We sell kits and ready-built craft to flying clubs and technical schools from a catalogue. We want to add a four-rotor racing drone flown by onboard video, delivered built but without propellers and battery.

1. Volume is 150 a year. It must cost us no more than €170 to build, and the part that crashes break most often no more than €3.
2. After a crash, that part is changed at the field with hand tools and no soldering.
3. It flies five-inch propellers, up to 5.1 in (129.5 mm) across, with a 5 mm bore and M5 nuts. Spinning propellers keep at least 4 mm from each other and from the body.
4. Each rotor gives 14 N of thrust in bursts of up to 10 s.
5. Power is our 14.8 V, 1.5 Ah pack: 190 g, XT60 plug, held by a 20 mm strap. It is plugged in and pulled out without tools, and the craft's plug and leads stay out of the propellers' reach.
6. It carries a 120 g action camera, strapped on, besides the pilot's camera.
7. Mass is at most 360 g without propellers, pack and action camera.
8. It fits, antenna included, into our case: 260 x 240 x 60 mm inside.
9. Customers must be able to fit standard spares:
   - motors with M3 holes on a 16 mm circle, and up to 19 mm;
   - circuit boards with M3 holes on a 30.5 mm square;
   - a 19 mm wide pilot's camera with an M2 thread in each side, whose tilt is set by hand from 15 to 60 degrees;
   - a video antenna with an SMA thread;
   - as an option, a T-shaped receiver antenna with a 4.5 mm bar.
10. It is flown outdoors in dry weather, over grass and dust.

## Design

**What full throttle does to 650 g**

In flight the craft weighs 325 g, plus about 16 g of propellers, a 190 g pack and a 120 g action camera: 651 g. Four rotors at 14 N give 56 N, so everything aboard feels 56 / 0.651 = 86 m/s², gravity included. The pack then presses on its deck with 0.19 x 86 = 16 N, and the action camera on its seat with 10 N. The main load is 14 N upward at the end of each arm. Crashes are harder than any of this, and the brief accepts one cheap broken part.

**Four discs round a narrow body**

The propellers turn between the heights of the two decks, so their discs must pass beside the body. The body is about 40 mm wide. A motor therefore sits at least 20 + 65 = 85 mm from the centre line, plus the gap. The case allows about 103 mm. I take 92 mm.

Front and rear motors are 139 mm apart, which leaves 9.5 mm between discs. Play at the arm screws and the arms' bending can take almost 4 mm of that, so a gap of 5 mm would end near 1 mm. This gives a wide X: arms 87 mm long from post to motor, swept 27 degrees.

| Choice | Taken | Alternative | Why it loses |
|---|---|---|---|
| Plan | wide X, 184 x 139 mm | square X, 184 x 184 mm | arms grow to 99 mm and their stress by 15 % |
| Arms | four separate, one shape | arms and floor in one plate | one broken arm scraps the whole floor |
| Plate material | phenolic laminate | carbon-fibre laminate | stronger and stiffer, but dearer; the €3 spare decides |
| Video transmitter | behind the board stack | on top of it | its coaxial plug would reach the top plate, so the posts would have to grow |

**An arm that may break, a floor that should not**

The arm is 14 mm wide and 4 mm thick. Its weakest section is at the outer screw hole, 79.2 mm from the motor. The section modulus there is (14 - 3.2) x 4² / 6 = 28.8 mm³, so 14 N gives 39 MPa. Phenolic laminate breaks in bending at roughly 100 MPa or more. At 3 mm thick the stress would be 68 MPa.

The arms lie under a 3 mm floor plate and end in pairs at the centre line, so the floor must carry their bending across. The narrowest strip is at the front pair, between a slot and the plate's edge. Taken alone it has 15 mm of width beside the nut holes: 14 x 85.8 / (15 x 3² / 6) = 53 MPa. At 2 mm it would be 120 MPa. Even at 3 mm that is more than in the arm, so a floor left alone would go first. A 2 mm keel plate under the roots ties front and rear pairs together and shares this bending, with a pull of up to 14 x 85.8 / 6.5 = 185 N between its screws.

**Decks, boards and pack**

Six aluminium posts, 5 mm across and 25 mm long, carry a 2 mm top plate. The speed controller and flight controller share four M3 screws on the 30.5 mm square, between silicone grommets. The screws end 6 mm below the top plate.

Two pairs of 30 mm strap slots let the pack slide fore and aft. The action camera sits about 56 mm ahead of centre, and 120 x 56 / 190 = 35 mm of pack shift balances it.

**Thrust, torque and current**

A 129.5 mm disc needs at least 14^1.5 / √(2 x 1.225 x 0.0132) = 290 W for 14 N. With a propeller about 62 % efficient that is 470 W. At 30,000 rpm this is 0.15 N m.

The bought 2207 motor, 2450 rpm per volt, gives 3.9 mN m per ampere: 0.16 N m at its 42 A peak, and 0.055 N m at a lasting 14 A. It drives the propeller directly. Its shaft runs in two 684 bearings, and a screw head under the lower one holds it against the thrust.

Four motors at peak draw 168 A, and 56 A lasting. The XT60 carries 180 A in bursts and 60 A lasting. With two 1.6 milliohm MOSFETs in the path, each bridge loses 42² x 0.0032 = 5.6 W cold. With heat, copper and shunts, the estimate for the whole board is 44 W and a 45 K rise in 10 s.

**Two cameras in front, an antenna behind**

The nose is one print: two cheeks joined by a roof and a chin bar, sleeved over the front posts and trapped by the top plate. The roof takes the action camera.

The pilot's camera pivots on two M2 screws. Crinkle washers of about 60 N keep up the friction as the plastic creeps: 2 x 60 x 0.2 x 1.7 mm = 41 N mm, against less than 1 N mm from an 8 g camera's weight.

At the tail, a block holds the SMA jack between the rear posts. Below it a clip takes the optional T antenna. A rigid print can't grip the posts, so the block stands on the clip by two legs, and the plates trap both.

**Pieces, materials and processes**

| Piece | Count | Material | Process, and what it asks |
|---|---|---|---|
| Floor, keel and top plates, arms | 1, 1, 1, 4 | phenolic laminate | routed from sheet in one set-up: flat shapes, rounded inner corners |
| Posts | 6 | aluminium 6061-T6 | turned from bar, tapped at both ends |
| Nose, tail block, tail clip | 1 each | PETG | printed; 150 a year won't pay for moulds |
| Speed and flight controllers | 1 each | FR4 | etched, placed and soldered |
| Motors, pilot's camera, radio parts, screws | – | – | bought |

**Leads kept below the discs**

Three 20 AWG leads run along the top of each arm under a tape wrap, then between post and grommet to pads on the front and rear of the speed controller. The 12 AWG battery leads are tied to the rear left main post, to keep pulls off the board. The plug is tied to the floor plate's left edge with its mouth aft.

**Building it, and changing an arm**

1. Press twelve M3 nuts into the floor, then screw on arms, keel and posts.
2. Fit the motors, the board stack, the transmitter and the battery plug.
3. Slide the clip, tail block and nose onto the posts, and close the top plate with six screws.
4. Tape the leads and fit the antenna.
5. Load the settings that keep the motors stopped, and test them without propellers.

To change an arm, cut its tape, take out four motor screws and two arm screws, and slacken the keel. The keel screw sits in an open notch, so the arm slides out sideways. The motor stays soldered. Two of the four arms are fitted turned over, so one spare fits every corner.

**Check against the brief**

| Need | Verdict |
|---|---|
| 1 Cost | not costed: the parts list must be priced against €170, and an arm against €3, before release; phenolic plates, one arm shape, prints and bought motors serve it |
| 2 Field repair | met: six screws out, no soldering |
| 3 Propellers | bore and nuts met by the M5 shaft; gaps met at rest, not yet shown at full thrust: 2 x (30 + 87 x sin 27°) = 139 mm between shafts leaves 9.5 mm between discs. Play at the screws lets each motor swing 0.1 + 0.2 x 79.2 / 15.2 = 1.1 mm, so about 7 mm at rest, and at full thrust the bent arms lean the blades, 25 mm above them, together by another 2 x 25 x 1.5 x 3.6 / 74 x sin 27° = 1.7 mm: about 5.5 mm at worst. Motors 14.5 + 87 x cos 27° = 92 mm from the centre line leave about 7 mm to the body at rest and, less 25 x 1.5 x 3.6 / 74 x cos 27° = 1.6 mm, just over 5 mm at full thrust. The arms' stiffness is a guess, but with a modulus of 4 GPa instead of 7 the blades lean 2.9 mm in both cases, and both gaps still keep 4.3 mm. That leaves out the floor's own bending under the arm roots, so both are to be measured with the motors at full thrust |
| 4 14 N a rotor | frame stress holds by calculation; torque isn't shown, since 0.16 against 0.15 N m rests on an assumed efficiency, and 30,000 rpm leaves only 14.8 - 30,000 / 2,450 = 2.6 V for losses in pack, leads and windings. These are to be worked out, and thrust and the 10 s heating to be tested on the pack itself |
| 5 Pack | reach and strap met: the plug's tie lies 7 mm below the discs, and a 20 mm strap passes the slots; the ties' grip when the plug is pulled is to be tested |
| 6 Action camera | seat and strap slot are there for its 10 N; a camera wider than 54 mm reaches over the discs, so its height above the blades is to be tested |
| 7 Mass | not shown: the estimate of 325 g is less than a tenth under 360 g, so the first craft built must be weighed |
| 8 Case | met: about 229 x 218 x 51 mm |
| 9 Spares | hole patterns and threads met; tilt is free from 15 to 60 degrees, but the 19 mm camera has no side play, so its fit in a print is to be tested, as is the T antenna's snap |
| 10 Dry outdoor use | met for dry air; grass and dust to be tested, since windings and boards are open |

Weak spots that stay open:

- A 100 N knock at a motor gives about 275 MPa in the arm, which breaks it. That the arm always goes before the floor is to be tested. For hard flying, the same outlines can be cut from carbon laminate.
- Phenolic arms are soft. Over the 74 mm beyond the floor, with a modulus of 7 GPa, the tip rises 14 x 74³ / (3 x 7,000 x 74.7) = 3.6 mm at full thrust, and arm and motor ring at about 53 Hz. The flight controller's tuning must be tested against that.
- PETG can crack in a head-on crash where a rubbery print would bend.
- There is no switch or fuse. The radio disarms the motors, and pulling the plug isolates them, but that puts a hand beside the rear left propeller. So the flight controller is set to stop the motors by itself within a second of losing the radio link, and the receiver to report the loss instead of holding the last command. After plugging in, the motors stay stopped until the link stands, the throttle is down and the radio's arming switch has gone from off to on. Both are to be tested with the propellers off. The reach past that propeller remains a hazard: the buyer must be asked whether clubs and schools can take it, and if they can't, the plug must move.

**Two motor tests before delivery**

The automatic stop and the bar on starting when plugged in are settings, and a wrong one can cost a finger. No craft goes to a club or school before both motor tests are passed. Another flight controller, receiver or radio can undo the settings, so a note delivered with the craft must tell whoever changes one to load them again and repeat both tests before fitting propellers.

design.py (build123d, millimetres) builds the pieces and their assembly, and ends with product, the parts list, where each made piece names the folder of its shop programs. Part 1 of 2:

FILE: design.py
"""Five-inch FPV quadcopter without propellers and battery. The nose points to -y, the aircraft's left is +x."""
from math import cos, radians, sin, tan

from build123d import *


# ---- Decks, from the floor up
KEEL_Z, KEEL_T, ARM_T, FLOOR_T, POST_L, TOP_T = 3, 2, 4, 3, 25, 2
ARM_Z = KEEL_Z + KEEL_T
FLOOR_Z = ARM_Z + ARM_T
DECK_Z = FLOOR_Z + FLOOR_T
TOP_Z = DECK_Z + POST_L

# ---- Frame in plan
POST_X, POST_Y, POST_D = 14.5, 30, 5
TAIL_POST_X, TAIL_POST_Y = 12.5, 83.5
POST_THREAD, POST_DRILL = 8.5, 10.5  # depths at each end
KEEL_SCREW_X = 6.2
ARM_SWEEP, ARM_LENGTH, ARM_WIDTH = 27, 87, 14  # the length runs from the post to the motor
ARM_SCREW_U, EAR_U = 7.8, 13  # along the arm from the post: outer screw, end of the floor plate's ear
ROOT_INNER_Y, ROOT_OUTER_Y, ROOT_GAP = 24.5, 36.5, 0.1
PAD_HALF, PAD_CENTRE_D = 15, 8
MOTOR_PCD, MOTOR_PCD_WIDE = 16, 19  # M3 motor mount, 16 to 19 mm circle
M3_CLEAR, PRESS_NUT_HOLE, PRESS_NUT_H = 3.2, 4.2, 1.5
FLOOR_HALF, TOP_HALF = 19.5, 18
STACK_PITCH, SMALL_PITCH = 30.5, 20  # standard 30.5 x 30.5 and 20 x 20 board mounts
VTX_Y, VTX_WINDOW_W = 59, 17
STRAP_SLOT_X, STRAP_SLOT_W, STRAP_SLOT_L, STRAP_SLOT_YS = 6.3, 5.6, 30, (8.7, 51.5)
TIE_HOLE_X, TIE_HOLE_Y = 5.3, 75

# ---- Motor, a bought 2207 outrunner; heights from the underside of its base
FOOT_T, FOOT_R, HUB_D, COLUMN_D, COLUMN_TOP = 3.5, 3, 12.4, 11, 14.5
WINDOW_IN, BRIDGE_IN, BRIDGE_OUT, LEAD_WAY_W, LEAD_WAY_H = 6.5, 9.8, 11.8, 6.6, 2.5
BEARING_D, BEARING_Z, JOURNAL_D, JOURNAL_PLAY = 9, 3, 4, 0.04
STATOR_D, STATOR_Z, STATOR_H, TEETH = 22, 7, 7, 12
POLES, AIR_GAP, MAGNET_T, MAGNET_ARC, RING_T, SKIRT_T = 14, 0.2, 0.8, 18, 1.1, 0.4  # N48SH magnets, and the steel behind and below them
RING_D = STATOR_D + 2 * (AIR_GAP + MAGNET_T + RING_T)
BELL_D, BELL_Z, SHOULDER_Z, SHOULDER_D, RIM_D, BELL_TOP = 28, 5, 15.5, 27.5, 26.8, 20
PROP_SEAT_D, SEAT_GROOVE = 10.2, 0.5
VAULT_R, VAULT_Z, HUB_Z, BELL_HUB_D = 11.8, 18, 14.7, 8  # inside of the bell
SLOTS, SLOT_IN_R, SLOT_OUT_R, SPOKE_W, SLOT_FLOOR = 20, 6.5, 12.8, 0.85, 16.2
SHAFT_D, SHAFT_PITCH, SHAFT_TOP, SHAFT_BORE, THREAD_Z = 5, 0.8, 35, 2.2, 23  # M5 x 0.8 propeller shaft, threaded down to 3 over the seat
PROP_NUT_H = 6

# ---- Nose and camera
NOSE_HALF, NOSE_REAR_Y, CAMERA_W, EAR_T, SLEEVE_D = 18.5, -26, 19, 2.2, 5.2  # 19 mm micro camera
CAMERA_Y, CAMERA_Z, CAMERA_TILT, SENSOR_T, WAVE_T = -74, 26, 30, 1.2, 0.3
ROOF_REAR, ROOF_FRONT, NOSE_TIP, CHIN = (-38.3, 38.7), (-74.3, 49), (-92.7, 22.5), (-73, 4.5)
ROOF_SLOPE, ROOF_T = 16, 3.2
ROOF_SLOT, ROOF_SLOT_L, ROOF_SLOT_W = (-57, 39), 23, 2.8  # for the action camera's strap
RIM = 0.5  # bevel round the windows and the slot
RECEIVER_Y, RECEIVER_Z, RECEIVER_L, RECEIVER_W, RECEIVER_T, FOAM_T = -31.5, 24.5, 18, 11, 3, 1  # inside the right cheek
AERIAL_D, AERIAL_DEPTH, AERIAL_BEND = 1.1, 1.4, 4
AERIAL_WAY = [(-68.5, 39.2), (-75, 42), (-82, 34), (-87.5, 22)]  # a quarter wave at 2.4 GHz, 32 mm and more ahead of the plates

# ---- Tail
BLOCK_Z, BLOCK_HALF, BLOCK_FRONT, BLOCK_REAR, BLOCK_WALL = 22, 17, 78.5, 90, 3.5
POCKET_H = 12  # room for a socket on the jack's nut
LEG_X, LEG_T, LEG_L = 9, 1.6, 6  # a rigid print can't grip the posts: two legs stand on the clip, and the plates trap both
SMA_Z, SMA_D, SMA_PITCH, SMA_HOLE, SMA_FLATS = 29.5, 6.35, 0.706, 6.5, 8  # SMA, 1/4-36
JACK_SEAT = 1  # depth of the hexagon that keeps the jack from turning
CLIP_HALF, CLIP_T, CLIP_GROOVE_Y, CLIP_GROOVE_D = 13.5, 3.5, 94, 4.4  # grips the 4.5 mm bar of a T antenna, through a mouth of 4.1

# ---- Boards
BOARD_T, BOARD_HOLE, BOARD_EAR = 1.6, 4, 3.3
GROMMET_D, GROMMET_SHORT, GROMMET_LONG = 6.4, 1.5, 3.5
STACK_Z = DECK_Z + PRESS_NUT_H  # the grommets stand on the press nuts that clamp the stack's screws to the floor plate
ESC_Z = STACK_Z + GROMMET_SHORT
FC_Z = ESC_Z + BOARD_T + 2 * GROMMET_LONG
STACK_NUT_Z = FC_Z + BOARD_T + GROMMET_SHORT
ESC_HALF_X, ESC_HALF_Y, ESC_SIDE_HALF = FLOOR_HALF, 22, 11
PHASE_PAD_XS, PHASE_PAD_Y = (10, 6, 2), 20.2
BATTERY_PAD_X, BATTERY_PAD_YS, BATTERY_HOLE = 16.5, (3.2, 8.4), 2.6  # minus and plus
CAP_D, CAP_L, CAP_PITCH, CAP_Y, CAP_HOLE, TONGUE_HALF = 8, 11.5, 3.5, -27, 0.8, 3.5  # on a tongue between the front posts
ESC_HARNESS_X, FC_HARNESS_X, HARNESS_Y = 15.9, 14.2, -5
SOCKET_Y, CAMERA_SOCKET_X, RADIO_SOCKET_X, VIDEO_SOCKET_X = 15.6, 4, -4, -5
SOCKET_H, PLUG_END = 2.9, 4.8  # JST SH, 1 mm pitch; the plug ends so far from the socket's middle
FC_HALF_X, FC_HALF_Y = 17.5, 19
SPACER_H, VTX_T, SINK_T, FIN_H = 5, 1, 1.5, 2
VTX_Z = DECK_Z + SPACER_H

# ---- Motor leads
LEAD_D, LEAD_PITCH, TAPE_U, TAPE_W, TAPE_T = 1.8, 1.9, 16.5, 7.5, 0.2

# ---- Battery lead, 12 AWG: along the left side, tied to the middle post so that no pull reaches the board
PIGTAIL_D, TIE_Z, TIE_W, TIE_T = 4, 22.2, 2.5, 1
PLUG_PITCH, PLUG_PIN_D, PLUG_L, PLUG_W, PLUG_T, PLUG_WALL, SHEATH_L = 7.2, 4.3, 16, 15.5, 8.1, 0.7, 5  # XT60
PLUG_AT = (FLOOR_HALF + PLUG_T / 2, 58, 13)  # its back; it is tied to the floor plate's edge, below the propellers, and is mated from aft
PLUG_TIE_U = 3  # from the plug's back

BASE = (Align.CENTER, Align.CENTER, Align.MIN)
HUNG = (Align.CENTER, Align.CENTER, Align.MAX)
CORNERS = [(1, -1), (-1, -1), (-1, 1), (1, 1)]  # front left, front right, rear right, rear left


def on_arm(u, v=0):
    """The place in plan that lies u along the rear left arm from its post, and v aft of its axis."""
    a = radians(ARM_SWEEP)
    return POST_X + u * cos(a) - v * sin(a), POST_Y + u * sin(a) + v * cos(a)


def in_arm(x, y):
    """The arm's own u and v of a place in plan."""
    a = radians(ARM_SWEEP)
    return (x - POST_X) * cos(a) + (y - POST_Y) * sin(a), (y - POST_Y) * cos(a) - (x - POST_X) * sin(a)


def arm_edge(v, x=None, y=None):
    """Where the arm's edge at v reaches that x or y."""
    a, (x0, y0) = radians(ARM_SWEEP), on_arm(0, v)
    return on_arm((x - x0) / cos(a) if y is None else (y - y0) / sin(a), v)


def four(x, y, centre_y=0):
    return [(sx * x, centre_y + sy * y) for sx, sy in CORNERS]


def both_sides(half):
    """Corners (x, y, radius) of one side, followed by their mirror images."""
    return half + [(-x, y, r) for x, y, r in reversed(half) if x]


def all_round(quarter):
    """Corners of the quarter from +y to +x, repeated in the other three."""
    return both_sides(quarter + [(x, -y, r) for x, y, r in reversed(quarter) if y])


def outline(corners, plane=Plane.XY):
    """A sketch through corners (x, y) or (x, y, radius)."""
    with BuildSketch(plane) as sketch:
        with BuildLine():
            FilletPolyline(*[c[:2] for c in corners], radius=[c[2] if len(c) > 2 else 0 for c in corners], close=True)
        make_face()
    return sketch.sketch


def contour(points, plane=Plane.XZ, radius=0):
    """A sketch of lines through points, its corners rounded by radius; a list [middle, end] among them is an arc."""
    with BuildSketch(plane) as sketch:
        with BuildLine():
            here = points[0]
            for point in points[1:] + points[:1]:
                if isinstance(point, list):
                    ThreePointArc(here, *point)
                    here = point[1]
                elif point != here:
                    Line(here, point)
                    here = point
        make_face()
        if radius:
            fillet(sketch.vertices(), radius)
    return sketch.sketch


ARM_SCREWS = four(*on_arm(ARM_SCREW_U))
KEEL_SCREWS = four(KEEL_SCREW_X, POST_Y)
MAIN_POSTS = four(POST_X, POST_Y)
TAIL_POSTS = [(TAIL_POST_X, TAIL_POST_Y), (-TAIL_POST_X, TAIL_POST_Y)]
STACK_HOLES = four(STACK_PITCH / 2, STACK_PITCH / 2)
VTX_HOLES = four(STACK_PITCH / 2, STACK_PITCH / 2, VTX_Y)
MOTOR_HOLES = four(MOTOR_PCD / 2 * cos(radians(45)), MOTOR_PCD / 2 * sin(radians(45)))
PRESS_NUTS = ARM_SCREWS + KEEL_SCREWS + STACK_HOLES


# ================================================================ frame
def make_arm():
    """One shape for all four corners, two of them turned over. The origin is under the post."""
    half, tip = ARM_WIDTH / 2, ARM_LENGTH
    pad = [(tip - 17, half, 20), (tip - 9, PAD_HALF, 2), (tip - 4, PAD_HALF, 2), (tip, 10.6, 3.5), (tip + 4, PAD_HALF, 2),
           (tip + 11.5, PAD_HALF, 3), (tip + 15.5, 7, 3)]
    root = [(*in_arm(*arm_edge(-half, y=ROOT_INNER_Y)), 20), (*in_arm(ROOT_GAP, ROOT_INNER_Y), 0.5),
            (*in_arm(ROOT_GAP, POST_Y - M3_CLEAR / 2), 0.5), (*in_arm(KEEL_SCREW_X + M3_CLEAR / 2, POST_Y - M3_CLEAR / 2), 1.5),
            (*in_arm(KEEL_SCREW_X + M3_CLEAR / 2, POST_Y + M3_CLEAR / 2), 1.5), (*in_arm(ROOT_GAP, POST_Y + M3_CLEAR / 2), 0.5),  # open notch for the keel screw
            (*in_arm(ROOT_GAP, ROOT_OUTER_Y), 0.5), (*in_arm(*arm_edge(half, y=ROOT_OUTER_Y)), 30)]
    with BuildPart() as arm:
        extrude(outline(root + pad + [(tip + 10.3, 0, 3)] + [(u, -v, r) for u, v, r in reversed(pad)]), ARM_T, dir=(0, 0, 1))
        with BuildSketch():
            with Locations((0, 0), (ARM_SCREW_U, 0)):
                Circle(M3_CLEAR / 2)
            with Locations((tip, 0)):
                Circle(PAD_CENTRE_D / 2)
                with PolarLocations((MOTOR_PCD + MOTOR_PCD_WIDE) / 4, 4, 45):
                    SlotCenterToCenter((MOTOR_PCD_WIDE - MOTOR_PCD) / 2, M3_CLEAR)
        extrude(amount=ARM_T, mode=Mode.SUBTRACT)
    return arm.part


def make_floor_plate():
    half = ARM_WIDTH / 2
    ear = [(*on_arm(EAR_U, half), 4), (*on_arm(EAR_U, -half), 4), (*arm_edge(-half, x=FLOOR_HALF), 6)]
    rear = [(6, 86, 3), (9, 89.5, 3), (15, 89.5, 4), (FLOOR_HALF, 76, 20), (FLOOR_HALF, 51, 25)]
    front = [(x, -y, r) for x, y, r in reversed(ear)] + [(arm_edge(half, y=ROOT_OUTER_Y)[0], -ROOT_OUTER_Y, 20)]
    with BuildPart() as plate:
        extrude(outline(both_sides(rear + ear + front)), FLOOR_T, dir=(0, 0, 1))
        with BuildSketch():
            with Locations(MAIN_POSTS + TAIL_POSTS + VTX_HOLES):
                Circle(M3_CLEAR / 2)
            with Locations(PRESS_NUTS):
                Circle(PRESS_NUT_HOLE / 2)
            with Locations(four(SMALL_PITCH / 2, SMALL_PITCH / 2, VTX_Y) + four(SMALL_PITCH / 2, SMALL_PITCH / 2)):
                Circle(1.3)
            with Locations((0, VTX_Y)):
                RectangleRounded(VTX_WINDOW_W, 15.5, 4)
            with Locations((0, 43.5), (0, 15), (0, -15)):
                SlotOverall(15, 5.5)
            with Locations((TIE_HOLE_X, 76), (-TIE_HOLE_X, 76)):
                SlotOverall(6, 3, rotation=90)
        extrude(amount=FLOOR_T, mode=Mode.SUBTRACT)
    return plate.part


def make_keel_plate():
    with BuildPart() as plate:
        extrude(outline(all_round([(10.5, 34.5, 3.5), (10.5, 26, 15), (7.3, 13, 40)])), KEEL_T, dir=(0, 0, 1))
        with Locations(KEEL_SCREWS):
            Hole(M3_CLEAR / 2)
    return plate.part


def make_top_plate():
    def ridge(y):
        """A low tooth on the edge, which keeps a strap from sliding."""
        return [(TOP_HALF, y + 2.5, 3), (TOP_HALF + 0.9, y, 3), (TOP_HALF, y - 2.5, 3)]

    side = [(7, 85.3, 2), (10, 89, 2), (15, 89, 3), (19.6, 78, 8), (19.6, 71, 5), (TOP_HALF, 67, 5), *ridge(57.5), *ridge(45.5),
            (TOP_HALF, POST_Y + 7, 5), (20, POST_Y + 3, 4), (20, POST_Y - 3, 4), (TOP_HALF, POST_Y - 7, 5), *ridge(13), *ridge(-13),
            (TOP_HALF, -21, 5), (19.4, -25, 5), (19.4, -33, 3), (16, -36, 3)]
    with BuildPart() as plate:
        extrude(outline(both_sides(side)), TOP_T, dir=(0, 0, 1))
        with BuildSketch():
            with Locations(MAIN_POSTS + TAIL_POSTS + [(TIE_HOLE_X, TIE_HOLE_Y), (-TIE_HOLE_X, TIE_HOLE_Y)]):
                Circle(M3_CLEAR / 2)
            with Locations([(side * STRAP_SLOT_X, y) for side in (1, -1) for y in STRAP_SLOT_YS]):
                SlotOverall(STRAP_SLOT_L, STRAP_SLOT_W, rotation=90)
            with Locations((0, -21.2)):
                RectangleRounded(16.5, 10, 2)
        extrude(amount=TOP_T, mode=Mode.SUBTRACT)
    return plate.part


def make_post():
    with BuildPart() as post:
        Cylinder(POST_D / 2, POST_L, align=BASE)
        chamfer(post.edges().filter_by(GeomType.CIRCLE), 0.2)
        with Locations(Pos(0, 0, POST_L), Rot(180, 0, 0)):
            CounterSinkHole(1.5, 1.65, POST_THREAD, 90)
            Cylinder(1.25, POST_DRILL, align=HUNG, mode=Mode.SUBTRACT)
    return post.part


# ================================================================ prints
def make_nose():
    """The camera cage, drawn where it sits. It is sleeved over the front posts, and its roof takes an action camera."""
    inner, slope = CAMERA_W / 2, radians(ROOF_SLOPE)
    side = [(-20, DECK_Z), (-20, ROOF_REAR[1]), ROOF_REAR, ROOF_FRONT, [(-85, 36.8), NOSE_TIP], CHIN, [(-56, 9.7), (-38, DECK_Z)]]
    window = [(-35, 19), (-35, 29.7), (-74, 40.7), [(-80.5, 31.7), (-85.5, 21)], (-72, 10), [(-54, 16.5), (-35, 19)]]
    sill = [(-37, 22), (-37, 29), (-72.5, 39), [(-78.5, 31), (-82.5, 22)], (-71, 14), [(-54, 19.8), (-37, 22)]]
    opening = [(-37.2, 22.3), (-37.2, 28.8), (-72.3, 38.7), (-77, 32.5), [(-71.5, 30.3), (-69.7, 26)], (-69.7, 21.5), (-64.5, 17.3), [(-52, 20.5), (-37.2, 22.3)]]
    under_roof = lambda y: (y, ROOF_REAR[1] + ((ROOF_REAR[0] - y) * sin(slope) - ROOF_T) / cos(slope))
    channel = [(-20, 0), (-20, 45), (-33, 45), under_roof(-33), under_roof(-100), (-100, 10.5), (-67, 10.5), (-63, 0)]
    with BuildPart() as room:
        extrude(contour(channel, Plane.YZ), inner, both=True)
        fillet([e for e in room.edges() if e.length > 60], 2.5)
    with BuildPart() as nose:
        extrude(contour(side, Plane.YZ), NOSE_HALF, both=True)
        fillet([e for e in nose.edges().filter_by(Axis.X) if e.center().Y < -70], 2.5)
        chamfer(nose.faces().filter_by(Axis.X).edges(), 1.5)
        extrude(contour([(-19, TOP_Z), (-36.3, TOP_Z), (-38.8, TOP_Z + 2.5), (-19, TOP_Z + 2.5)], Plane.YZ), NOSE_HALF + 1, both=True, mode=Mode.SUBTRACT)  # seat of the top plate
        extrude(outline(both_sides([(NOSE_HALF + 0.1, NOSE_REAR_Y, 4), (NOSE_HALF + 0.1, -80, 15), (13, -96, 0)])), 60, dir=(0, 0, 1), mode=Mode.INTERSECT)
        add(room.part, mode=Mode.SUBTRACT)
        for way in (1, -1):
            with BuildSketch(Plane.YZ.offset(way * (NOSE_HALF + 0.2)), mode=Mode.PRIVATE) as mouth:
                add(contour(window, Plane.XY, 2.5))
                offset(amount=RIM)
            loft([mouth.sketch, contour(window, Plane.YZ.offset(way * (NOSE_HALF - RIM)), 2.5), contour(sill, Plane.YZ.offset(way * (inner + EAR_T)), 1.2)], ruled=True, mode=Mode.SUBTRACT)
        extrude(contour(opening, Plane.YZ, 1.2), NOSE_HALF, both=True, mode=Mode.SUBTRACT)
        for way in (1, -1):
            for inset, grow in ((RIM, 0), (-RIM, 2 * RIM)):
                with BuildSketch(Plane.YZ.offset(way * (NOSE_HALF - inset))):
                    with Locations(ROOF_SLOT):
                        RectangleRounded(ROOF_SLOT_L + 2 * grow, ROOF_SLOT_W + 2 * grow, 1 + grow, rotation=-ROOF_SLOPE)
            loft(mode=Mode.SUBTRACT)  # bevelled rim of the strap slot
        with BuildSketch(Plane.YZ.offset(-inner)):
            with BuildLine():
                FilletPolyline(*AERIAL_WAY, radius=AERIAL_BEND)
            trace(line_width=AERIAL_D + 0.1)
        extrude(amount=AERIAL_DEPTH, dir=(-1, 0, 0), mode=Mode.SUBTRACT)  # groove for the receiver's aerial
        with BuildSketch(Plane.YZ):
            with Locations(ROOF_SLOT):
                RectangleRounded(ROOF_SLOT_L, ROOF_SLOT_W, 1, rotation=-ROOF_SLOPE)
            with Locations((CAMERA_Y, CAMERA_Z)):
                Circle(1.1)
        extrude(amount=NOSE_HALF, both=True, mode=Mode.SUBTRACT)
        with Locations([(x, y, DECK_Z) for x, y in MAIN_POSTS[:2]]):
            Cylinder(SLEEVE_D / 2, POST_L, align=BASE, mode=Mode.SUBTRACT)
    return nose.part


def make_tail_block():
    """Holds the antenna jack between the rear posts. The origin is on its underside, between them."""
    front, rear, height = BLOCK_FRONT - TAIL_POST_Y, BLOCK_REAR - TAIL_POST_Y, TOP_Z - BLOCK_Z
    with BuildPart() as block:
        extrude(outline(both_sides([(BLOCK_HALF, front, 3), (BLOCK_HALF, rear, 5.5)])), height, dir=(0, 0, 1))
        fillet(block.edges().filter_by(Axis.Z, reverse=True), 1)
        with BuildSketch(Plane.XY.offset(2)):
            with Locations((LEG_X, front + LEG_L / 2), (-LEG_X, front + LEG_L / 2)):
                Rectangle(LEG_T, LEG_L)
        extrude(amount=DECK_Z + CLIP_T - BLOCK_Z - 2)
        extrude(outline(both_sides([(7.3, front + BLOCK_WALL, 0), (11.3, rear + 1, 0)]), Plane.XY.offset(SMA_Z - BLOCK_Z - POCKET_H / 2)), POCKET_H, dir=(0, 0, 1), mode=Mode.SUBTRACT)
        fillet(block.faces().sort_by(Axis.Y)[-1].inner_wires().edges(), 0.4)
        with BuildSketch(Plane.XZ.offset(-front)):
            with Locations((0, SMA_Z - BLOCK_Z)):
                RegularPolygon(SMA_FLATS / 2 + 0.15, 6, major_radius=False)
        extrude(amount=-JACK_SEAT, mode=Mode.SUBTRACT)
        with Locations([(x, 0) for x, _ in TAIL_POSTS]):
            Hole(SLEEVE_D / 2)
        with Locations(Pos(0, 0, SMA_Z - BLOCK_Z) * Rot(90, 0, 0)):
            Hole(SMA_HOLE / 2)
    return block.part


def make_tail_clip():
    """The frame's holder for a T antenna, empty in this build. The origin is on the floor plate, between the rear posts."""
    groove = CLIP_GROOVE_Y - TAIL_POST_Y
    section = [(0, 0), (0, CLIP_T), (groove + 1.5, CLIP_T), (groove + 4.2, 0.8), (groove + 4.2, -0.6), (groove + 3.4, -1.6), (6.3, -1.6), (6.3, 0)]
    with BuildPart() as clip:
        extrude(contour(section, Plane.YZ), CLIP_HALF, both=True)
        fillet([e for e in clip.edges().filter_by(Axis.X) if e.center().Y > groove and e.center().Z > 0], 2)
        with Locations([(x, 0) for x, _ in TAIL_POSTS]):
            Cylinder(4.3, CLIP_T, align=BASE)
            Hole(SLEEVE_D / 2)
        with Locations(Pos(0, groove, -0.8) * Rot(0, 90, 0)):
            Hole(CLIP_GROOVE_D / 2)
        with BuildSketch():
            RectangleRounded(16.2, 13.6, 4)
            with Locations((0, 6)):
                RectangleRounded(6.2, 7, 1.5)  # way for the antenna's stem
        extrude(amount=CLIP_T, both=True, mode=Mode.SUBTRACT)
    return clip.part


# ================================================================ motor; its leads leave toward -x
def base_plan():
    """Four feet, and the bridge over the leads with the window behind it."""
    def on_foot(angle, along, across):
        a = radians(angle)
        return along * cos(a) - across * sin(a), along * sin(a) + across * cos(a)

    reach, web = MOTOR_PCD / 2 + FOOT_R, 5.2
    half = [(*on_foot(45, FOOT_R, -FOOT_R), web), (*on_foot(45, reach, -FOOT_R), 2.6), (*on_foot(45, reach, FOOT_R), 2.6), (*on_foot(45, FOOT_R, FOOT_R), web),
            (*on_foot(135, reach, -FOOT_R), 2.6), (-BRIDGE_OUT, 3.6, 6)]
    feet = outline(half + [(x, -y, r) for x, y, r in reversed(half[1:])])
    with BuildSketch() as plan:
        add(feet)
        with Locations((-(BRIDGE_IN + WINDOW_IN) / 2, 0)):
            RectangleRounded(BRIDGE_IN - WINDOW_IN, LEAD_WAY_W, 1.2, mode=Mode.SUBTRACT)
    return plan.sketch


def make_motor_base():
    """With its two bearings."""
    with BuildPart() as base:
        extrude(base_plan(), FOOT_T, dir=(0, 0, 1))
        Cylinder(HUB_D / 2, STATOR_Z, align=BASE)
        Cylinder(COLUMN_D / 2, COLUMN_TOP, align=BASE)
        Hole(JOURNAL_D / 2)
        Cylinder(BEARING_D / 2, BEARING_Z, align=BASE, mode=Mode.SUBTRACT)
        with Locations(MOTOR_HOLES):
            Cylinder(1.5, FOOT_T, align=BASE, mode=Mode.SUBTRACT)
        with Locations((-BRIDGE_OUT, 0)):
            Box(7, LEAD_WAY_W, LEAD_WAY_H, align=BASE, mode=Mode.SUBTRACT)
    return base.part


def make_motor_bell():
    """A barrel and a dome with wedge-shaped cooling slots between thin spokes; a groove rings the propeller's seat."""
    bore, seat, hub, ring_top = SHAFT_D / 2, PROP_SEAT_D / 2, BELL_HUB_D / 2, STATOR_Z + STATOR_H
    section = [(bore, BELL_TOP), (seat, BELL_TOP), (seat, BELL_TOP - 1), (seat + SEAT_GROOVE, BELL_TOP - 1), (seat + SEAT_GROOVE, BELL_TOP - 0.2), [(8.5, 19.5), (11, 18.8)],
               [(12.9, 17.5), (SHOULDER_D / 2, SHOULDER_Z)], [(BELL_D / 2, 11), (RIM_D / 2, BELL_Z)], (RING_D / 2, BELL_Z), (RING_D / 2, ring_top), (VAULT_R, ring_top),
               (VAULT_R, VAULT_Z - 1), (VAULT_R - 2, VAULT_Z), (hub, VAULT_Z), (hub, HUB_Z), (bore, HUB_Z)]
    half_width = lambda r: r * tan(radians(180 / SLOTS)) - SPOKE_W / 2
    slot = outline([(r, side * half_width(r), corner) for r, side, corner in ((SLOT_IN_R, -1, 0.6), (SLOT_OUT_R, -1, 0.9), (SLOT_OUT_R, 1, 0.9), (SLOT_IN_R, 1, 0.6))])
    with BuildPart() as bell:
        revolve(contour(section), Axis.Z)
        with BuildSketch(Plane.XY.offset(SLOT_FLOOR)):
            with PolarLocations(0, SLOTS):
                add(slot)
        extrude(amount=BELL_TOP - SLOT_FLOOR, mode=Mode.SUBTRACT)
    return bell.part


def make_magnet_ring():
    """The bell's steel liner with its magnets: thick where it carries their flux, with a thin skirt down to the rim."""
    outer, inner, skirt, top = RING_D / 2, RING_D / 2 - RING_T, RING_D / 2 - SKIRT_T, STATOR_Z + STATOR_H
    with BuildPart() as magnet:
        revolve(contour([(inner - MAGNET_T, STATOR_Z), (inner, STATOR_Z), (inner, top), (inner - MAGNET_T, top)]), Axis.Z, MAGNET_ARC)
    with BuildPart() as ring:
        revolve(contour([(skirt, BELL_Z), (outer, BELL_Z), (outer, top), (inner, top), (inner, STATOR_Z), (skirt, STATOR_Z)]), Axis.Z)
        with PolarLocations(0, POLES):
            add(magnet.part)
    return ring.part


def make_motor_shaft():
    """Hollow, with the head of its retaining screw under the lower bearing."""
    r, journal, head_z = SHAFT_D / 2, (JOURNAL_D - JOURNAL_PLAY) / 2, BEARING_Z - 0.1
    with BuildPart() as shaft:
        revolve(contour([(0, 1), (1.2, 1), (2.7, head_z - 0.8), (2.7, head_z), (journal, head_z), (journal, COLUMN_TOP), (r, COLUMN_TOP), (r, SHAFT_TOP - 0.5), (r - 0.5, SHAFT_TOP),
                         (SHAFT_BORE / 2, SHAFT_TOP), (SHAFT_BORE / 2, HUB_Z), (0, HUB_Z)]), Axis.Z)
    return shaft.part


def make_stator_core():
    with BuildPart() as core:
        with BuildSketch(Plane.XY.offset(STATOR_Z)):
            Circle(STATOR_D / 2)
            Circle(STATOR_D / 2 - 0.7, mode=Mode.SUBTRACT)
            with PolarLocations(STATOR_D / 2, TEETH, 180 / TEETH):
                Rectangle(3, 1.5, mode=Mode.SUBTRACT)
            with PolarLocations(8.4, TEETH):
                Rectangle(4.2, 1.7)
            Circle(6.7)
            Circle(COLUMN_D / 2, mode=Mode.SUBTRACT)
        extrude(amount=STATOR_H)
    return core.part


def make_winding():
    """Twelve coils, the ring of their links and three tails."""
    middle = STATOR_Z + STATOR_H / 2
    with BuildPart() as coil:
        for r, width, height in ((6.8, 3.3, 9.6), (10, 4.8, 10.6)):
            with BuildSketch(Plane.YZ.offset(r)):
                with Locations((0, middle)):
                    RectangleRounded(width, height, width / 2 - 0.3)
        loft()
        with Locations((8.4, 0, middle)):
            Box(4, 1.7, STATOR_H, mode=Mode.SUBTRACT)
    with BuildPart() as winding:
        with PolarLocations(0, TEETH):
            add(coil.part)
        revolve(outline([(7.2, 4.9), (8.8, 4.9), (8.8, 6), (7.2, 6)], Plane.XZ), Axis.Z)
        with Locations([(-8, k * LEAD_PITCH * 0.7, 0.8) for k in (-1, 0, 1)]):
            Cylinder(0.45, 4.5, align=BASE)
    return winding.part


def tube(bore, outside, height):
    with BuildPart() as ring:
        Cylinder(outside / 2, height, align=BASE)
        Hole(bore / 2)
    return ring.part


def make_prop_nut():
    with BuildPart() as nut:
        with BuildSketch():
            RegularPolygon(4, 6, major_radius=False)
        extrude(amount=4.8)
        revolve(contour([(0, 0), (4.7, 0), (4.7, 4), (3.9, 4.8), (0, 4.8)]), Axis.Z, mode=Mode.INTERSECT)
        revolve(contour([(0, 0), (5.1, 0), (5.1, 0.6), (3.8, 1.4), (3.8, PROP_NUT_H - 0.6), (3.3, PROP_NUT_H), (3.2, PROP_NUT_H), (3.2, 4.8), (0, 4.8)]), Axis.Z)
        Hole(SHAFT_D / 2)
    return nut.part


def make_nut_insert():
    return tube(SHAFT_D, 6.4, 1.1)


# ================================================================ fasteners
def screw(d, length, head, key):
    """A socket screw; head is its section from the rim to the top."""
    top = (head[-1][1] if isinstance(head[-1], list) else head[-1])[1]
    with BuildPart() as part:
        revolve(contour([(0, -length), (0.38 * d, -length), (d / 2, 0.12 * d - length), (d / 2, 0), *head, (0, top)]), Axis.Z)
        with BuildSketch(Plane.XY.offset(top)):
            RegularPolygon(key / 2, 6, major_radius=False)
        extrude(amount=-0.55 * top, mode=Mode.SUBTRACT)
    return part.part


def cap_screw(d, length):
    r, key = {2: (1.9, 1.5), 3: (2.75, 2.5)}[d]
    return screw(d, length, [(r, 0), (r, 0.9 * d), (r - 0.08 * d, d)], key)


def button_screw(length):
    """M3."""
    r, high, key = 2.85, 1.65, 2
    return screw(3, length, [(r, 0), (r, 0.15 * high), [(0.78 * r, 0.68 * high), (0.45 * r, high)]], key)


def hex_nut(bore, flats, height):
    with BuildPart() as nut:
        with BuildSketch():
            RegularPolygon(flats / 2, 6, major_radius=False)
        extrude(amount=height)
        r = flats / 2
        revolve(contour([(0, 0), (r, 0), (1.16 * r, 0.1 * r), (1.16 * r, height - 0.1 * r), (r, height), (0, height)]), Axis.Z, mode=Mode.INTERSECT)
        Hole(bore / 2)
    return nut.part


def make_press_nut():
    with BuildPart() as nut:
        Cylinder(2.8, PRESS_NUT_H, align=BASE)
        Cylinder(PRESS_NUT_HOLE / 2 + 0.02, PRESS_NUT_H, align=HUNG)  # its knurl, 4.7 across, cuts its own way
        Hole(1.5)
    return nut.part


# ================================================================ boards
def eared(quarter):
    """A board's sketch: its body, and a round ear at each hole of the stack."""
    body = outline(all_round(quarter))
    with BuildSketch() as plan:
        add(body)
        with Locations(STACK_HOLES):
            Circle(BOARD_EAR)
        fillet([v for v in plan.vertices() if any(abs((Vector(v) - Vector(h)).length - BOARD_EAR) < 0.01 and abs(v.Y - h[1]) > 0.01 for h in STACK_HOLES)], 0.8)
    return plan.sketch


def make_speed_controller():
    ear = STACK_PITCH / 2
    with BuildPart() as board:
        extrude(eared([(12.6, ESC_HALF_Y, 0.8), (12.6, ear, 0), (ear + 1, ear, 0), (ear + 1, ESC_SIDE_HALF, 0), (ESC_HALF_X, ESC_SIDE_HALF, 0.8)]), BOARD_T, dir=(0, 0, 1))
        extrude(outline(both_sides([(TONGUE_HALF + 2, 1 - ESC_HALF_Y, 0), (TONGUE_HALF + 2, -ESC_HALF_Y, 0), (TONGUE_HALF, -ESC_HALF_Y, 1), (TONGUE_HALF, CAP_Y - 2.5, 1.5)])), BOARD_T, dir=(0, 0, 1))
        with Locations(STACK_HOLES):
            Hole(BOARD_HOLE / 2)
        with Locations([(BATTERY_PAD_X, y) for y in BATTERY_PAD_YS]):
            Hole(BATTERY_HOLE / 2)
        with Locations([(side * CAP_PITCH / 2, CAP_Y) for side in (1, -1)]):
            Hole(CAP_HOLE / 2)
    return board.part


def make_flight_controller():
    ear = STACK_PITCH / 2
    with BuildPart() as board:
        extrude(eared([(11, FC_HALF_Y, 0.8), (ear, ear, 0), (FC_HALF_X, ear - 1, 0)]), BOARD_T, dir=(0, 0, 1))
        with Locations(STACK_HOLES):
            Hole(BOARD_HOLE / 2)
    return board.part


def make_grommet():
    """Its short flange is at the bottom."""
    r, neck, top = GROMMET_D / 2, BOARD_HOLE / 2, GROMMET_SHORT + BOARD_T
    with BuildPart() as grommet:
        revolve(outline([(1.5, 0), (r, 0, 0.4), (r, GROMMET_SHORT), (neck, GROMMET_SHORT), (neck, top), (r, top), (r, top + GROMMET_LONG, 0.2), (1.5, top + GROMMET_LONG)], Plane.XZ), Axis.Z)
    return grommet.part


def vtx_plan():
    with BuildSketch() as plan:
        RectangleRounded(23, 28, 2)
        with PolarLocations(STACK_PITCH / 2 ** 0.5 - 5, 4, 45):
            SlotCenterToCenter(10, 2 * BOARD_EAR)
        fillet([v for v in plan.vertices() if Vector(v).length < 17], 3)
        with Locations(STACK_HOLES):
            Circle(M3_CLEAR / 2, mode=Mode.SUBTRACT)
    return plan.sketch


def make_transmitter_board():
    with BuildPart() as board:
        extrude(vtx_plan(), VTX_T)
        with Locations((-4, 3), (5, -6)):
            Box(7, 7, 1, align=HUNG)
        with Locations((5, 2), (5, 7), (-4, -7)):
            Box(4, 3, 1.6, align=HUNG)
        with Locations((0, -12)):
            Box(6, 6, SOCKET_H, align=HUNG)  # socket with its plug
    return board.part


def make_transmitter_sink():
    with BuildPart() as sink:
        extrude(vtx_plan(), SINK_T)
        with BuildSketch(Plane.XY.offset(SINK_T)):
            with GridLocations(2.4, 1, 10, 1):
                Rectangle(1, 26)
            with GridLocations(1, 3, 1, 4):
                Rectangle(24, 1.2, mode=Mode.SUBTRACT)
        extrude(amount=FIN_H)
        with Locations((0, -10, SINK_T)):
            Cylinder(1.9, FIN_H + 1, align=BASE)  # MMCX plug of the pigtail
    return sink.part


def make_spacer():
    with BuildPart() as spacer:
        Cylinder(BOARD_EAR, SPACER_H, align=BASE)
        with Locations((0, 0, SPACER_H / 3), (0, 0, 2 * SPACER_H / 3)):
            Torus(BOARD_EAR + 0.1, 0.3, mode=Mode.SUBTRACT)
        Hole(M3_CLEAR / 2)
    return spacer.part


def make_socket(poles):
    """A JST SH socket with its plug, which points to -y."""
    with BuildPart() as socket:
        with Locations((0, -0.45)):
            Box(poles + 2, 4.3, SOCKET_H, align=BASE)
        with Locations((0, -(PLUG_END + 2.6) / 2, 0.3)):
            Box(poles + 1, PLUG_END - 2.6, SOCKET_H - 0.6, align=BASE)
    return socket.part


def make_capacitor():
    """It stands on the board, its legs clipped under it."""
    with BuildPart() as capacitor:
        Cylinder(CAP_D / 2, CAP_L, align=BASE)
        fillet(capacitor.edges().filter_by(GeomType.CIRCLE), 0.5)
        with Locations([(side * CAP_PITCH / 2, 0) for side in (1, -1)]):
            Cylinder(0.3, BOARD_T + 0.5, align=HUNG)
    return capacitor.part


def plug_corners(inset=0):
    """The XT60's section, from its keyed edge round."""
    x, y = PLUG_T / 2 - inset, PLUG_W / 2 - inset
    return both_sides([(x - 2.5, -y, 0), (x, 2.75 - y, 0), (x, y, 0)])


def make_battery_plug():
    """XT60 with the sheath that covers its solder cups. Its mouth is toward +z and its keyed edge, the minus side, toward -y."""
    with BuildPart() as plug:
        extrude(outline(plug_corners()), SHEATH_L + PLUG_L, dir=(0, 0, 1))
        chamfer(plug.edges().group_by(Axis.Z)[0], 0.8)
        extrude(outline(plug_corners(PLUG_WALL), Plane.XY.offset(SHEATH_L + PLUG_L / 2)), PLUG_L / 2, dir=(0, 0, 1), mode=Mode.SUBTRACT)
        with Locations((0, PLUG_PITCH / 2), (0, -PLUG_PITCH / 2)):
            Hole(PLUG_PIN_D / 2)
    return plug.part


def make_plug_pin():
    """Its solder cup is at the origin."""
    with BuildPart() as pin:
        Cylinder(1.75, SHEATH_L + PLUG_L - 3, align=BASE)
        fillet(pin.edges().sort_by(Axis.Z)[-1], 0.8)
        Cylinder(PLUG_PIN_D / 2, SHEATH_L + PLUG_L / 2 - 2, align=BASE)
    return pin.part


def make_cable_tie():
    """Round the post, at the origin, and the two battery leads that cross it; it lies at 45 degrees to both."""
    post, leads = POST_D / 2, POST_D / 2 + PIGTAIL_D
    half = [(-post, 4.5, 2), (post + 1, 7.3, 2), (leads, 7.3, 1.8)]
    inside = outline(half + [(x, -y, r) for x, y, r in reversed(half)])
    with BuildPart() as tie:
        with BuildSketch():
            add(inside)
            offset(amount=TIE_T)
        extrude(amount=TIE_W / 2, both=True)
        with Locations((leads + TIE_T, 0)):
            Box(3, 4, TIE_W + 1.5, align=(Align.MIN, Align.CENTER, Align.CENTER))
        extrude(inside, TIE_W, both=True, mode=Mode.SUBTRACT)
    return tie.part


def make_plug_tie():
    """Round the battery plug's sheath, and through the floor plate's window. It is drawn about the plug's axis."""
    x, _, z = PLUG_AT
    window, corners = VTX_WINDOW_W / 2 - x, plug_corners()
    inside = outline([*corners[:4], (window, z - FLOOR_Z), (window, z - DECK_Z), corners[-1]])
    with BuildPart() as tie:
        with BuildSketch():
            add(inside)
            offset(amount=TIE_T)
        extrude(amount=TIE_W / 2, both=True)
        with Locations((PLUG_T / 2 + TIE_T, 0)):
            Box(3, 4, TIE_W + 1.5, align=(Align.MIN, Align.CENTER, Align.CENTER))
        extrude(inside, TIE_W, both=True, mode=Mode.SUBTRACT)
    return tie.part


def make_receiver():
    """A board in heat-shrink."""
    with BuildPart() as receiver:
        Box(RECEIVER_L, RECEIVER_W, RECEIVER_T, align=BASE)
        fillet(receiver.edges().filter_by(Axis.X), 0.8)
    return receiver.part


def make_receiver_pad():
    with BuildPart() as pad:
        Box(RECEIVER_L - 2, RECEIVER_W - 2, FOAM_T, align=BASE)
    return pad.part


# ================================================================ camera; it looks along +z and pivots on x
def make_camera_case():
    """Front, lens barrel and back, with the sensor board shut in between them."""
    with BuildPart() as case:
        with BuildSketch(Plane.XY.offset(-8.5)):
            RectangleRounded(CAMERA_W, CAMERA_W, 2)
        extrude(amount=11.5)
        chamfer(case.edges().group_by(Axis.Z)[-1], 1)
        revolve(contour([(0, 3), (6, 3), (6, 7.5), (7.2, 7.5), (7.2, 12.2), (6.6, 13), (5.6, 13), (5.2, 12.6), (3.9, 12.9), (3.2, 12.3), (3.8, 11.7), (3.8, 11), (0, 11)]), Axis.Z)
        extrude(sensor_plan(1), SENSOR_T, mode=Mode.SUBTRACT)
        with Locations((0, 4, -8.5)):
            Box(7, 4, 2.5, align=HUNG)  # socket with its plug
        with Locations(Pos(CAMERA_W / 2, 0, 0) * Rot(0, 90, 0), Pos(-CAMERA_W / 2, 0, 0) * Rot(0, -90, 0)):
            Cylinder(1, 4, align=HUNG, mode=Mode.SUBTRACT)
    return case.part


def sensor_plan(grow):
    """The board, notched for the four corner posts of the case."""
    with BuildSketch(Plane.XY.offset(-6.5)) as plan:
        Rectangle(CAMERA_W + grow, CAMERA_W - 4)
        Rectangle(CAMERA_W - 4, CAMERA_W + grow)
    return plan.sketch


def make_camera_board():
    with BuildPart() as board:
        extrude(sensor_plan(-0.3), SENSOR_T)
    return board.part


def make_camera_lens():
    with BuildPart() as lens:
        revolve(contour([(0, 11), (3.8, 11), (3.8, 11.7), (3.2, 12.3), [(1.7, 13.1), (0, 13.4)]]), Axis.Z)
    return lens.part


# ================================================================ antenna; +z points aft from the jack's seat in the tail block
def make_antenna_jack():
    with BuildPart() as jack:
        with BuildSketch():
            RegularPolygon(SMA_FLATS / 2, 6, major_radius=False)
        extrude(amount=-2)
        Cylinder(SMA_D / 2, 11, align=BASE)
        Cylinder(1.6, 6, align=HUNG)
    return jack.part


def make_antenna_plug():
    with BuildPart() as plug:
        add(hex_nut(2, SMA_FLATS, 7.5))
        Cylinder(SMA_D / 2, 5.5, align=BASE, mode=Mode.SUBTRACT)
    return plug.part


def make_antenna():
    """Boot, coaxial stem and capped head; the stem bends toward +y."""
    boot, radius, bend, straight = 16, 17, 46, 5
    with BuildPart() as antenna:
        revolve(contour([(0, 0), (3.4, 0), (3.4, 6.5), (2.8, 7.5), (3, 8.5), (3, 10.5), (2.3, 11.5), (2.5, 12.5), (2.5, boot), (0, boot)]), Axis.Z)
        with BuildLine(Plane.YZ) as stem:
            JernArc((0, boot), (0, 1), radius, -bend)
        with BuildSketch(Plane.XY.offset(boot)):
            Circle(1.8)
        sweep(path=stem.line)
        head = Plane(stem.line @ 1, x_dir=(1, 0, 0), z_dir=stem.line % 1)
        revolve(outline([(0, 0), (1.8, 0), (1.8, straight), (2.8, straight), (2.8, 8), (8, 8, 1), (8, 15.3, 1.2), (5.5, 15.3), (5.5, 15), (0, 15)],
                        Plane(head.origin, x_dir=head.x_dir, z_dir=-head.y_dir)), Axis(head.origin, head.z_dir))
    return antenna.part


# ================================================================ wraps
def lead_height(u):
    """Height of the leads' centres over the arm: they rise toward the floor plate."""
    return LEAD_D / 2 + 0.3 + max(0, 30 - u) ** 2 / 105


def make_tape_wrap():
    """Round arm and leads, in the arm's coordinates."""
    def section(u, grow):
        half, top, leads = ARM_WIDTH / 2 + grow, ARM_T + lead_height(u) + LEAD_D / 2 + 0.15 + grow, LEAD_PITCH + LEAD_D / 2 + grow
        return outline(both_sides([(half, -grow, 0), (half, ARM_T + grow, 0), (leads, top, 1)]), Plane.YZ.offset(u))

    with BuildPart() as tape:
        loft([section(u, TAPE_T) for u in (TAPE_U, TAPE_U + TAPE_W)])
        loft([section(u, 0) for u in (TAPE_U, TAPE_U + TAPE_W)], mode=Mode.SUBTRACT)
    return tape.part


def make_lead_sleeve():
    """In the motor's coordinates."""
    with BuildPart() as sleeve:
        with BuildSketch(Plane.YZ.offset(-18)):
            with Locations((0, lead_height(ARM_LENGTH))):
                SlotCenterToCenter(2 * LEAD_PITCH, LEAD_D + 0.6)
                SlotCenterToCenter(2 * LEAD_PITCH, LEAD_D + 0.1, mode=Mode.SUBTRACT)
        extrude(amount=8)
    return sleeve.part

if __name__ == "__main__":
    UNDER = Rot(180, 0, 0)
    headings = [-ARM_SWEEP, 180 + ARM_SWEEP, 180 - ARM_SWEEP, ARM_SWEEP]
    roots = [Pos(x, y, ARM_Z) * Rot(0, 0, a) for (x, y), a in zip(MAIN_POSTS, headings)]
    arms = [r if sx * sy > 0 else r * Pos(0, 0, ARM_T) * UNDER for r, (sx, sy) in zip(roots, CORNERS)]
    motors = [r * Pos(ARM_LENGTH, 0, ARM_T) for r in roots]
    camera = Pos(0, CAMERA_Y, CAMERA_Z) * Rot(90 - CAMERA_TILT, 0, 0)
    aft = Pos(0, BLOCK_FRONT + JACK_SEAT, SMA_Z) * Rot(90, 0, 0) * Rot(0, 180, 0)
    pivots = [camera * Rot(0, side * 90, 0) * Pos(0, 0, CAMERA_W / 2 + EAR_T) for side in (1, -1)]
    esc_top, fc_top = ESC_Z + BOARD_T, FC_Z + BOARD_T
    hanging = Rot(0, 180, 0)
    harness_sockets = [Pos(ESC_HARNESS_X, HARNESS_Y, esc_top) * Rot(0, 0, 90), Pos(FC_HARNESS_X, HARNESS_Y, FC_Z) * Rot(0, 0, 90) * hanging]  # both open to the left side
    lead_sockets = [Pos(CAMERA_SOCKET_X, -SOCKET_Y, fc_top), Pos(VIDEO_SOCKET_X, SOCKET_Y, FC_Z) * Rot(0, 0, 180) * hanging, Pos(RADIO_SOCKET_X, -SOCKET_Y, fc_top)]
    plug = Pos(*PLUG_AT) * Rot(-90, 0, 0)
    cups = [plug * Pos(0, side * PLUG_PITCH / 2, 2) for side in (-1, 1)]  # minus, plus
    cheek = Pos(-CAMERA_W / 2, RECEIVER_Y, RECEIVER_Z) * Rot(0, 90, 0)

    arm, post, press_nut, grommet, spacer = make_arm(), make_post(), make_press_nut(), make_grommet(), make_spacer()
    base, core, winding, bell, ring, shaft = make_motor_base(), make_stator_core(), make_winding(), make_motor_bell(), make_magnet_ring(), make_motor_shaft()
    prop_nut, insert, tape, sleeve = make_prop_nut(), make_nut_insert(), make_tape_wrap(), make_lead_sleeve()
    cap10, cap12, cap14, cap_m2, wave = cap_screw(3, 10), cap_screw(3, 12), cap_screw(3, 14), cap_screw(2, 6), tube(2.2, 4.6, WAVE_T)
    button8, button22, nut = button_screw(8), button_screw(22), hex_nut(3, 5.5, 2.4)
    socket8, socket4, pin = make_socket(8), make_socket(4), make_plug_pin()

    assembly = Compound(children=[
        Pos(0, 0, FLOOR_Z) * make_floor_plate(),  # Floor plate-1
        Pos(0, 0, KEEL_Z) * make_keel_plate(),  # Keel plate-1
        Pos(0, 0, TOP_Z) * make_top_plate(),  # Top plate-1
        *[place * arm for place in arms],  # Arm
        *[Pos(x, y, DECK_Z) * post for x, y in MAIN_POSTS + TAIL_POSTS],  # Post
        *[Pos(x, y, DECK_Z) * press_nut for x, y in PRESS_NUTS],  # Press nut
        *[Pos(x, y, ARM_Z) * UNDER * cap10 for x, y in ARM_SCREWS],  # Arm screw
        *[Pos(x, y, KEEL_Z) * UNDER * cap12 for x, y in KEEL_SCREWS],  # Keel screw
        *[Pos(x, y, ARM_Z) * UNDER * cap14 for x, y in MAIN_POSTS],  # Post screw
        *[Pos(x, y, FLOOR_Z) * UNDER * cap10 for x, y in TAIL_POSTS],  # Tail post screw
        *[Pos(x, y, TOP_Z + TOP_T) * button8 for x, y in MAIN_POSTS + TAIL_POSTS],  # Top screw
        Pos(0, 0, 0) * make_nose(),  # Nose-1
        Pos(0, TAIL_POST_Y, BLOCK_Z) * make_tail_block(),  # Tail block-1
        Pos(0, TAIL_POST_Y, DECK_Z) * make_tail_clip(),  # Tail clip-1
        *[m * base for m in motors],  # Motor base
        *[m * core for m in motors],  # Stator core
        *[m * winding for m in motors],  # Stator winding
        *[m * bell for m in motors],  # Motor bell
        *[m * ring for m in motors],  # Magnet ring
        *[m * shaft for m in motors],  # Motor shaft
        *[m * Pos(0, 0, SHAFT_TOP - PROP_NUT_H) * prop_nut for m in motors],  # Propeller nut
        *[m * Pos(0, 0, SHAFT_TOP - 1.2) * insert for m in motors],  # Nut insert
        *[m * Pos(x, y, -ARM_T) * UNDER * button8 for m in motors for x, y in MOTOR_HOLES],  # Motor screw with thread lock
        *[m * sleeve for m in motors],  # Lead sleeve
        *[r * tape for r in roots],  # Tape wrap
        *[Pos(x, y, FLOOR_Z) * UNDER * button22 for x, y in STACK_HOLES],  # Stack screw
        *[Pos(x, y, STACK_Z) * grommet for x, y in STACK_HOLES],  # Grommet
        *[Pos(x, y, STACK_NUT_Z) * UNDER * grommet for x, y in STACK_HOLES],  # Grommet
        *[Pos(x, y, STACK_NUT_Z) * nut for x, y in STACK_HOLES],  # Stack nut
        Pos(0, 0, ESC_Z) * make_speed_controller(),  # Speed controller-1
        Pos(0, 0, FC_Z) * make_flight_controller(),  # Flight controller-1
        *[place * socket8 for place in harness_sockets],  # Harness socket
        *[place * socket4 for place in lead_sockets],  # Lead socket
        Pos(0, CAP_Y, esc_top) * make_capacitor(),  # Capacitor-1
        plug * make_battery_plug(),  # Battery plug-1
        *[place * pin for place in cups],  # Plug pin
        Pos(POST_X, POST_Y, TIE_Z) * Rot(-45, 0, 0) * make_cable_tie(),  # Cable tie-1
        plug * Pos(0, 0, PLUG_TIE_U) * make_plug_tie(),  # Plug tie-1
        cheek * make_receiver_pad(),  # Receiver pad-1
        cheek * Pos(0, 0, FOAM_T) * make_receiver(),  # Receiver-1
        *[Pos(x, y, FLOOR_Z) * UNDER * cap14 for x, y in VTX_HOLES],  # Transmitter screw
        *[Pos(x, y, DECK_Z) * spacer for x, y in VTX_HOLES],  # Transmitter spacer
        Pos(0, VTX_Y, VTX_Z) * make_transmitter_board(),  # Transmitter board-1
        Pos(0, VTX_Y, VTX_Z + VTX_T) * make_transmitter_sink(),  # Transmitter sink-1
        *[Pos(x, y, VTX_Z + VTX_T + SINK_T) * nut for x, y in VTX_HOLES],  # Transmitter nut
        camera * make_camera_case(),  # Camera case-1
        camera * make_camera_lens(),  # Camera lens-1
        camera * make_camera_board(),  # Camera board-1
        *[place * wave for place in pivots],  # Camera washer
        *[place * Pos(0, 0, WAVE_T) * cap_m2 for place in pivots],  # Camera screw
        aft * make_antenna_jack(),  # Antenna jack-1
        aft * Pos(0, 0, BLOCK_WALL - JACK_SEAT) * hex_nut(SMA_D, SMA_FLATS, 1.8),  # Jack nut-1
        aft * Pos(0, 0, 5.5) * make_antenna_plug(),  # Antenna plug-1
        aft * Pos(0, 0, 13) * make_antenna(),  # Antenna-1
    ])

    ROTORS = ["front left rotor", "front right rotor", "rear right rotor", "rear left rotor"]
    SPINS = [-1, 1, -1, 1]  # seen from above, + is anticlockwise
    STATOR_PARTS, ROTOR_PARTS = ["Motor base", "Stator core", "Stator winding"], ["Motor bell", "Magnet ring", "Motor shaft"]
    UP, DOWN, AFT, FORE = [0, 0, 1], [0, 0, -1], [0, 1, 0], [0, -1, 0]

    def copies(piece, count, first=1):
        return [f"{piece}-{k}" for k in range(first, first + count)]

    def of_motor(n, piece, each=1):
        return copies(piece, each, (n - 1) * each + 1)

    def put(names, way=None, travel=0):
        return {"put": names, "from": way, "travel": travel} if way else {"put": names}

    def point(place, *at):
        return [round(v, 2) for v in (place * Pos(*at)).position]

    def heading(place, *way):
        return [round(v, 3) for v in (place * Pos(*way)).position - place.position]

    def thread(male, d, pitch, start, end):
        return {"male": male, "d": d, "pitch": pitch, "from": start, "to": end}

    def motor_steps(n):
        return [{"group": f"motor {n}", "steps": [put([f"{piece}-{n}" for piece in STATOR_PARTS + ROTOR_PARTS]), put([f"Lead sleeve-{n}"], heading(motors[n - 1], -1, 0, 0), 8)]},
                put([f"@motor {n}"], UP, 10), put(of_motor(n, "Motor screw with thread lock", 4), DOWN, 12)]

    def motor_lead(corner, k):
        """Lead k of three: from the winding along the arm, under the tape, past the arm screw and between post and grommet to its pad."""
        sx, sy = corner
        v, a = (k - 1) * LEAD_PITCH, radians(ARM_SWEEP)
        inward = (-cos(a), -sin(a), 0)
        along = lambda u, across=v: (*on_arm(u, across), FLOOR_Z + lead_height(u))

        def abreast(x, y, z, turn, rise, bank):
            """Its place and heading where the middle lead passes x, y, z, and the three are banked."""
            t, flat = radians(turn), v * cos(radians(bank))
            return (x - flat * sin(t), y + flat * cos(t), z + v * sin(radians(bank))), (-cos(t), -sin(t), rise)

        way = [(along(ARM_LENGTH - 8, 0.7 * v), inward), (along(ARM_LENGTH - 12), inward), (along(32), inward),
               (along(TAPE_U + TAPE_W), (*inward[:2], 0.11)), (along(TAPE_U), (*inward[:2], 0.26)),
               abreast(25.8, 33.6, 14.3, 62, 0.5, 30), abreast(23.8, 30.4, 15, 55, -0.1, 30), abreast(14.6, 22.55, 17.1, 15, 0.25, -5),
               ((PHASE_PAD_XS[k], PHASE_PAD_Y, esc_top + LEAD_D / 2), (-1, -0.2 - 0.7 * k, 0))]
        return {"d": LEAD_D, "finish": RED, "through": [["frame", [round(sx * p[0], 2), round(sy * p[1], 2), round(p[2], 2)], [round(sx * d[0], 3), round(sy * d[1], 3), d[2]]] for p, d in way]}

    def from_plug(socket, x):
        return ["frame", point(socket, x, -PLUG_END, SOCKET_H / 2), heading(socket, 0, -1, 0)]

    def harness_wire(k):
        """Out of the upper socket, up, over and down into the lower one: 32 mm, so that both plugs go in and out with the stack built."""
        start, end = from_plug(harness_sockets[1], 3.5 - k), from_plug(harness_sockets[0], k - 3.5)
        (x, y, high), low, r, top = start[1], end[1][2], 2.5, 29
        bends = [((x + r, high + r), UP), ((x + r, top), UP), ((x + 2 * r, top + r), [1, 0, 0]), ((x + 3 * r, top), DOWN), ((x + 3 * r, low + r), DOWN), ((x + 2 * r, low), [-1, 0, 0])]
        return [start, *[["frame", [round(a, 2), y, round(b, 2)], way] for (a, b), way in bends], ["frame", end[1], [-1, 0, 0]]]

    def radio_wire(k):
        """Up from its plug, and in an arch down into the receiver's upper end."""
        start, r = from_plug(lead_sockets[2], k - 1.5), 2.3
        x, y, z = start[1]
        end = point(cheek, -RECEIVER_L / 2, 4 - 1.3 * k, FOAM_T + RECEIVER_T / 2)
        crown = [round((x + end[0]) / 2, 2), round((y - r + end[1]) / 2, 2), end[2] + 2.3 + 0.25 * k]
        return [start, ["frame", [x, y - r, z + r], UP], ["frame", [x, y - r, end[2] - 0.3 * k], UP], ["frame", crown, [round(end[0] - x, 2), round(end[1] - y + r, 2), 0]], ["frame", end, DOWN]]

    def battery_lead(k, colour):
        """From its pad round the grommet, through the tie and down past the floor plate's ear to its cup; minus, the first, climbs over plus."""
        x, z = POST_X + (POST_D + PIGTAIL_D) / 2, TIE_Z + (0.5 - k) * PIGTAIL_D
        start = (BATTERY_PAD_X, BATTERY_PAD_YS[k], esc_top + PIGTAIL_D / 2)
        way = [[(start, (1.2, 1, 0.9)), ((20.8, 15, 24.4), (-0.1, 1, 0.2)), ((x, POST_Y - 1, z), AFT)],
               [(start, (1.2, 1, 0.1)), ((21, 18.5, 19.6), (-0.05, 1, 0.08)), ((x, POST_Y + 1.5, z), AFT)]][k]
        way += [((x, POST_Y + 3, z), AFT), [((21.8, 46, 20.5), (0.3, 1, -0.6)), ((22.7, 46, 15), (0.4, 1, -1.1))][k], (point(cups[k], 0, 0, -2), AFT), (point(cups[k], 0, 0, 0), AFT)]
        return {"d": PIGTAIL_D, "finish": f"{colour} rubber", "through": [["frame", [round(v, 2) for v in p], list(d)] for p, d in way]}

    def aerial():
        """Coaxial from the receiver along the right cheek; its bare tip is glued into the groove there."""
        free, sunk = AERIAL_D - CAMERA_W / 2, AERIAL_D / 2 - AERIAL_DEPTH - CAMERA_W / 2
        legs = [(Vector(0, *a), Vector(0, *b)) for a, b in zip(AERIAL_WAY, AERIAL_WAY[1:])]
        along = lambda x, leg, t: ["frame", [round(v, 2) for v in Vector(x, 0, 0) + leg[0] + (leg[1] - leg[0]) * t], [round(v, 3) for v in (leg[1] - leg[0]).normalized()]]
        return {"d": AERIAL_D, "finish": "grey plastic", "through": [["frame", point(cheek, -6.5, -RECEIVER_W / 2, FOAM_T + RECEIVER_T / 2), FORE], along(free, legs[0], -0.3), along(sunk, legs[0], 0.6),
                                                                     along(sunk, legs[1], 0.3), along(sunk, legs[1], 0.8), along(sunk, legs[2], 0.2), along(sunk, legs[2], 0.95)]}

    def wire(colour, *through):
        return {"d": 0.7, "finish": f"{colour} plastic", "through": list(through)}

    CARBON = {"material": "phenolic laminate", "finish": "#2e3032 plastic"}
    PRINT = {"material": "PETG", "finish": "#a21cb4 plastic"}
    PINK, PURPLE, RED, BLACK = "#dc36a6 paint", "#7d2aa8 paint", "#e62a20 plastic", "black plastic"
    MOTOR = "2207 brushless outrunner motor 2450 KV, 14.8 V 42 A, sensorless, dynamically balanced, on two 684 ball bearings, M5 shaft"  # 32 g
    CAMERA = "19 mm FPV camera 5 V 0.6 W with 2.1 mm lens"
    TRANSMITTER = "5.8 GHz video transmitter 7 to 26 V 4 W with heat sink"
    PLUG = "XT60 cable plug with sheath, 60 A and 180 A in bursts, for a 14.8 V 1.5 Ah pack"
    ANTENNA = "5.8 GHz RHCP antenna with SMA plug"
    PROP_NUT = "M5 flanged nyloc lock nut, aluminium"
    CABLE_TIE = {"bought": "nylon cable tie 2.5 x 100, cut short", "material": "PA6", "finish": BLACK, "flexible": True}
    NYLON_NUT = {"bought": "M3 self-locking nylon nut", "material": "PA6", "threads": [thread(False, 3, 0.5, [0, 0, 0], [0, 0, 2.4])]}

    product = {
        "name": "FPV racing quadcopter",
        "yearly": 150,
        "pieces": {
            "Floor plate": {"folder": "floor_plate", **CARBON},
            "Keel plate": {"folder": "keel_plate", **CARBON},
            "Top plate": {"folder": "top_plate", **CARBON},
            "Arm": {"folder": "arm", **CARBON},
            "Post": {"folder": "post", "material": "aluminium 6061-T6", "finish": "#202022 paint"},  # anodised black
            "Nose": {"folder": "nose", **PRINT},
            "Tail block": {"folder": "tail_block", **PRINT},
            "Tail clip": {"folder": "tail_clip", **PRINT},
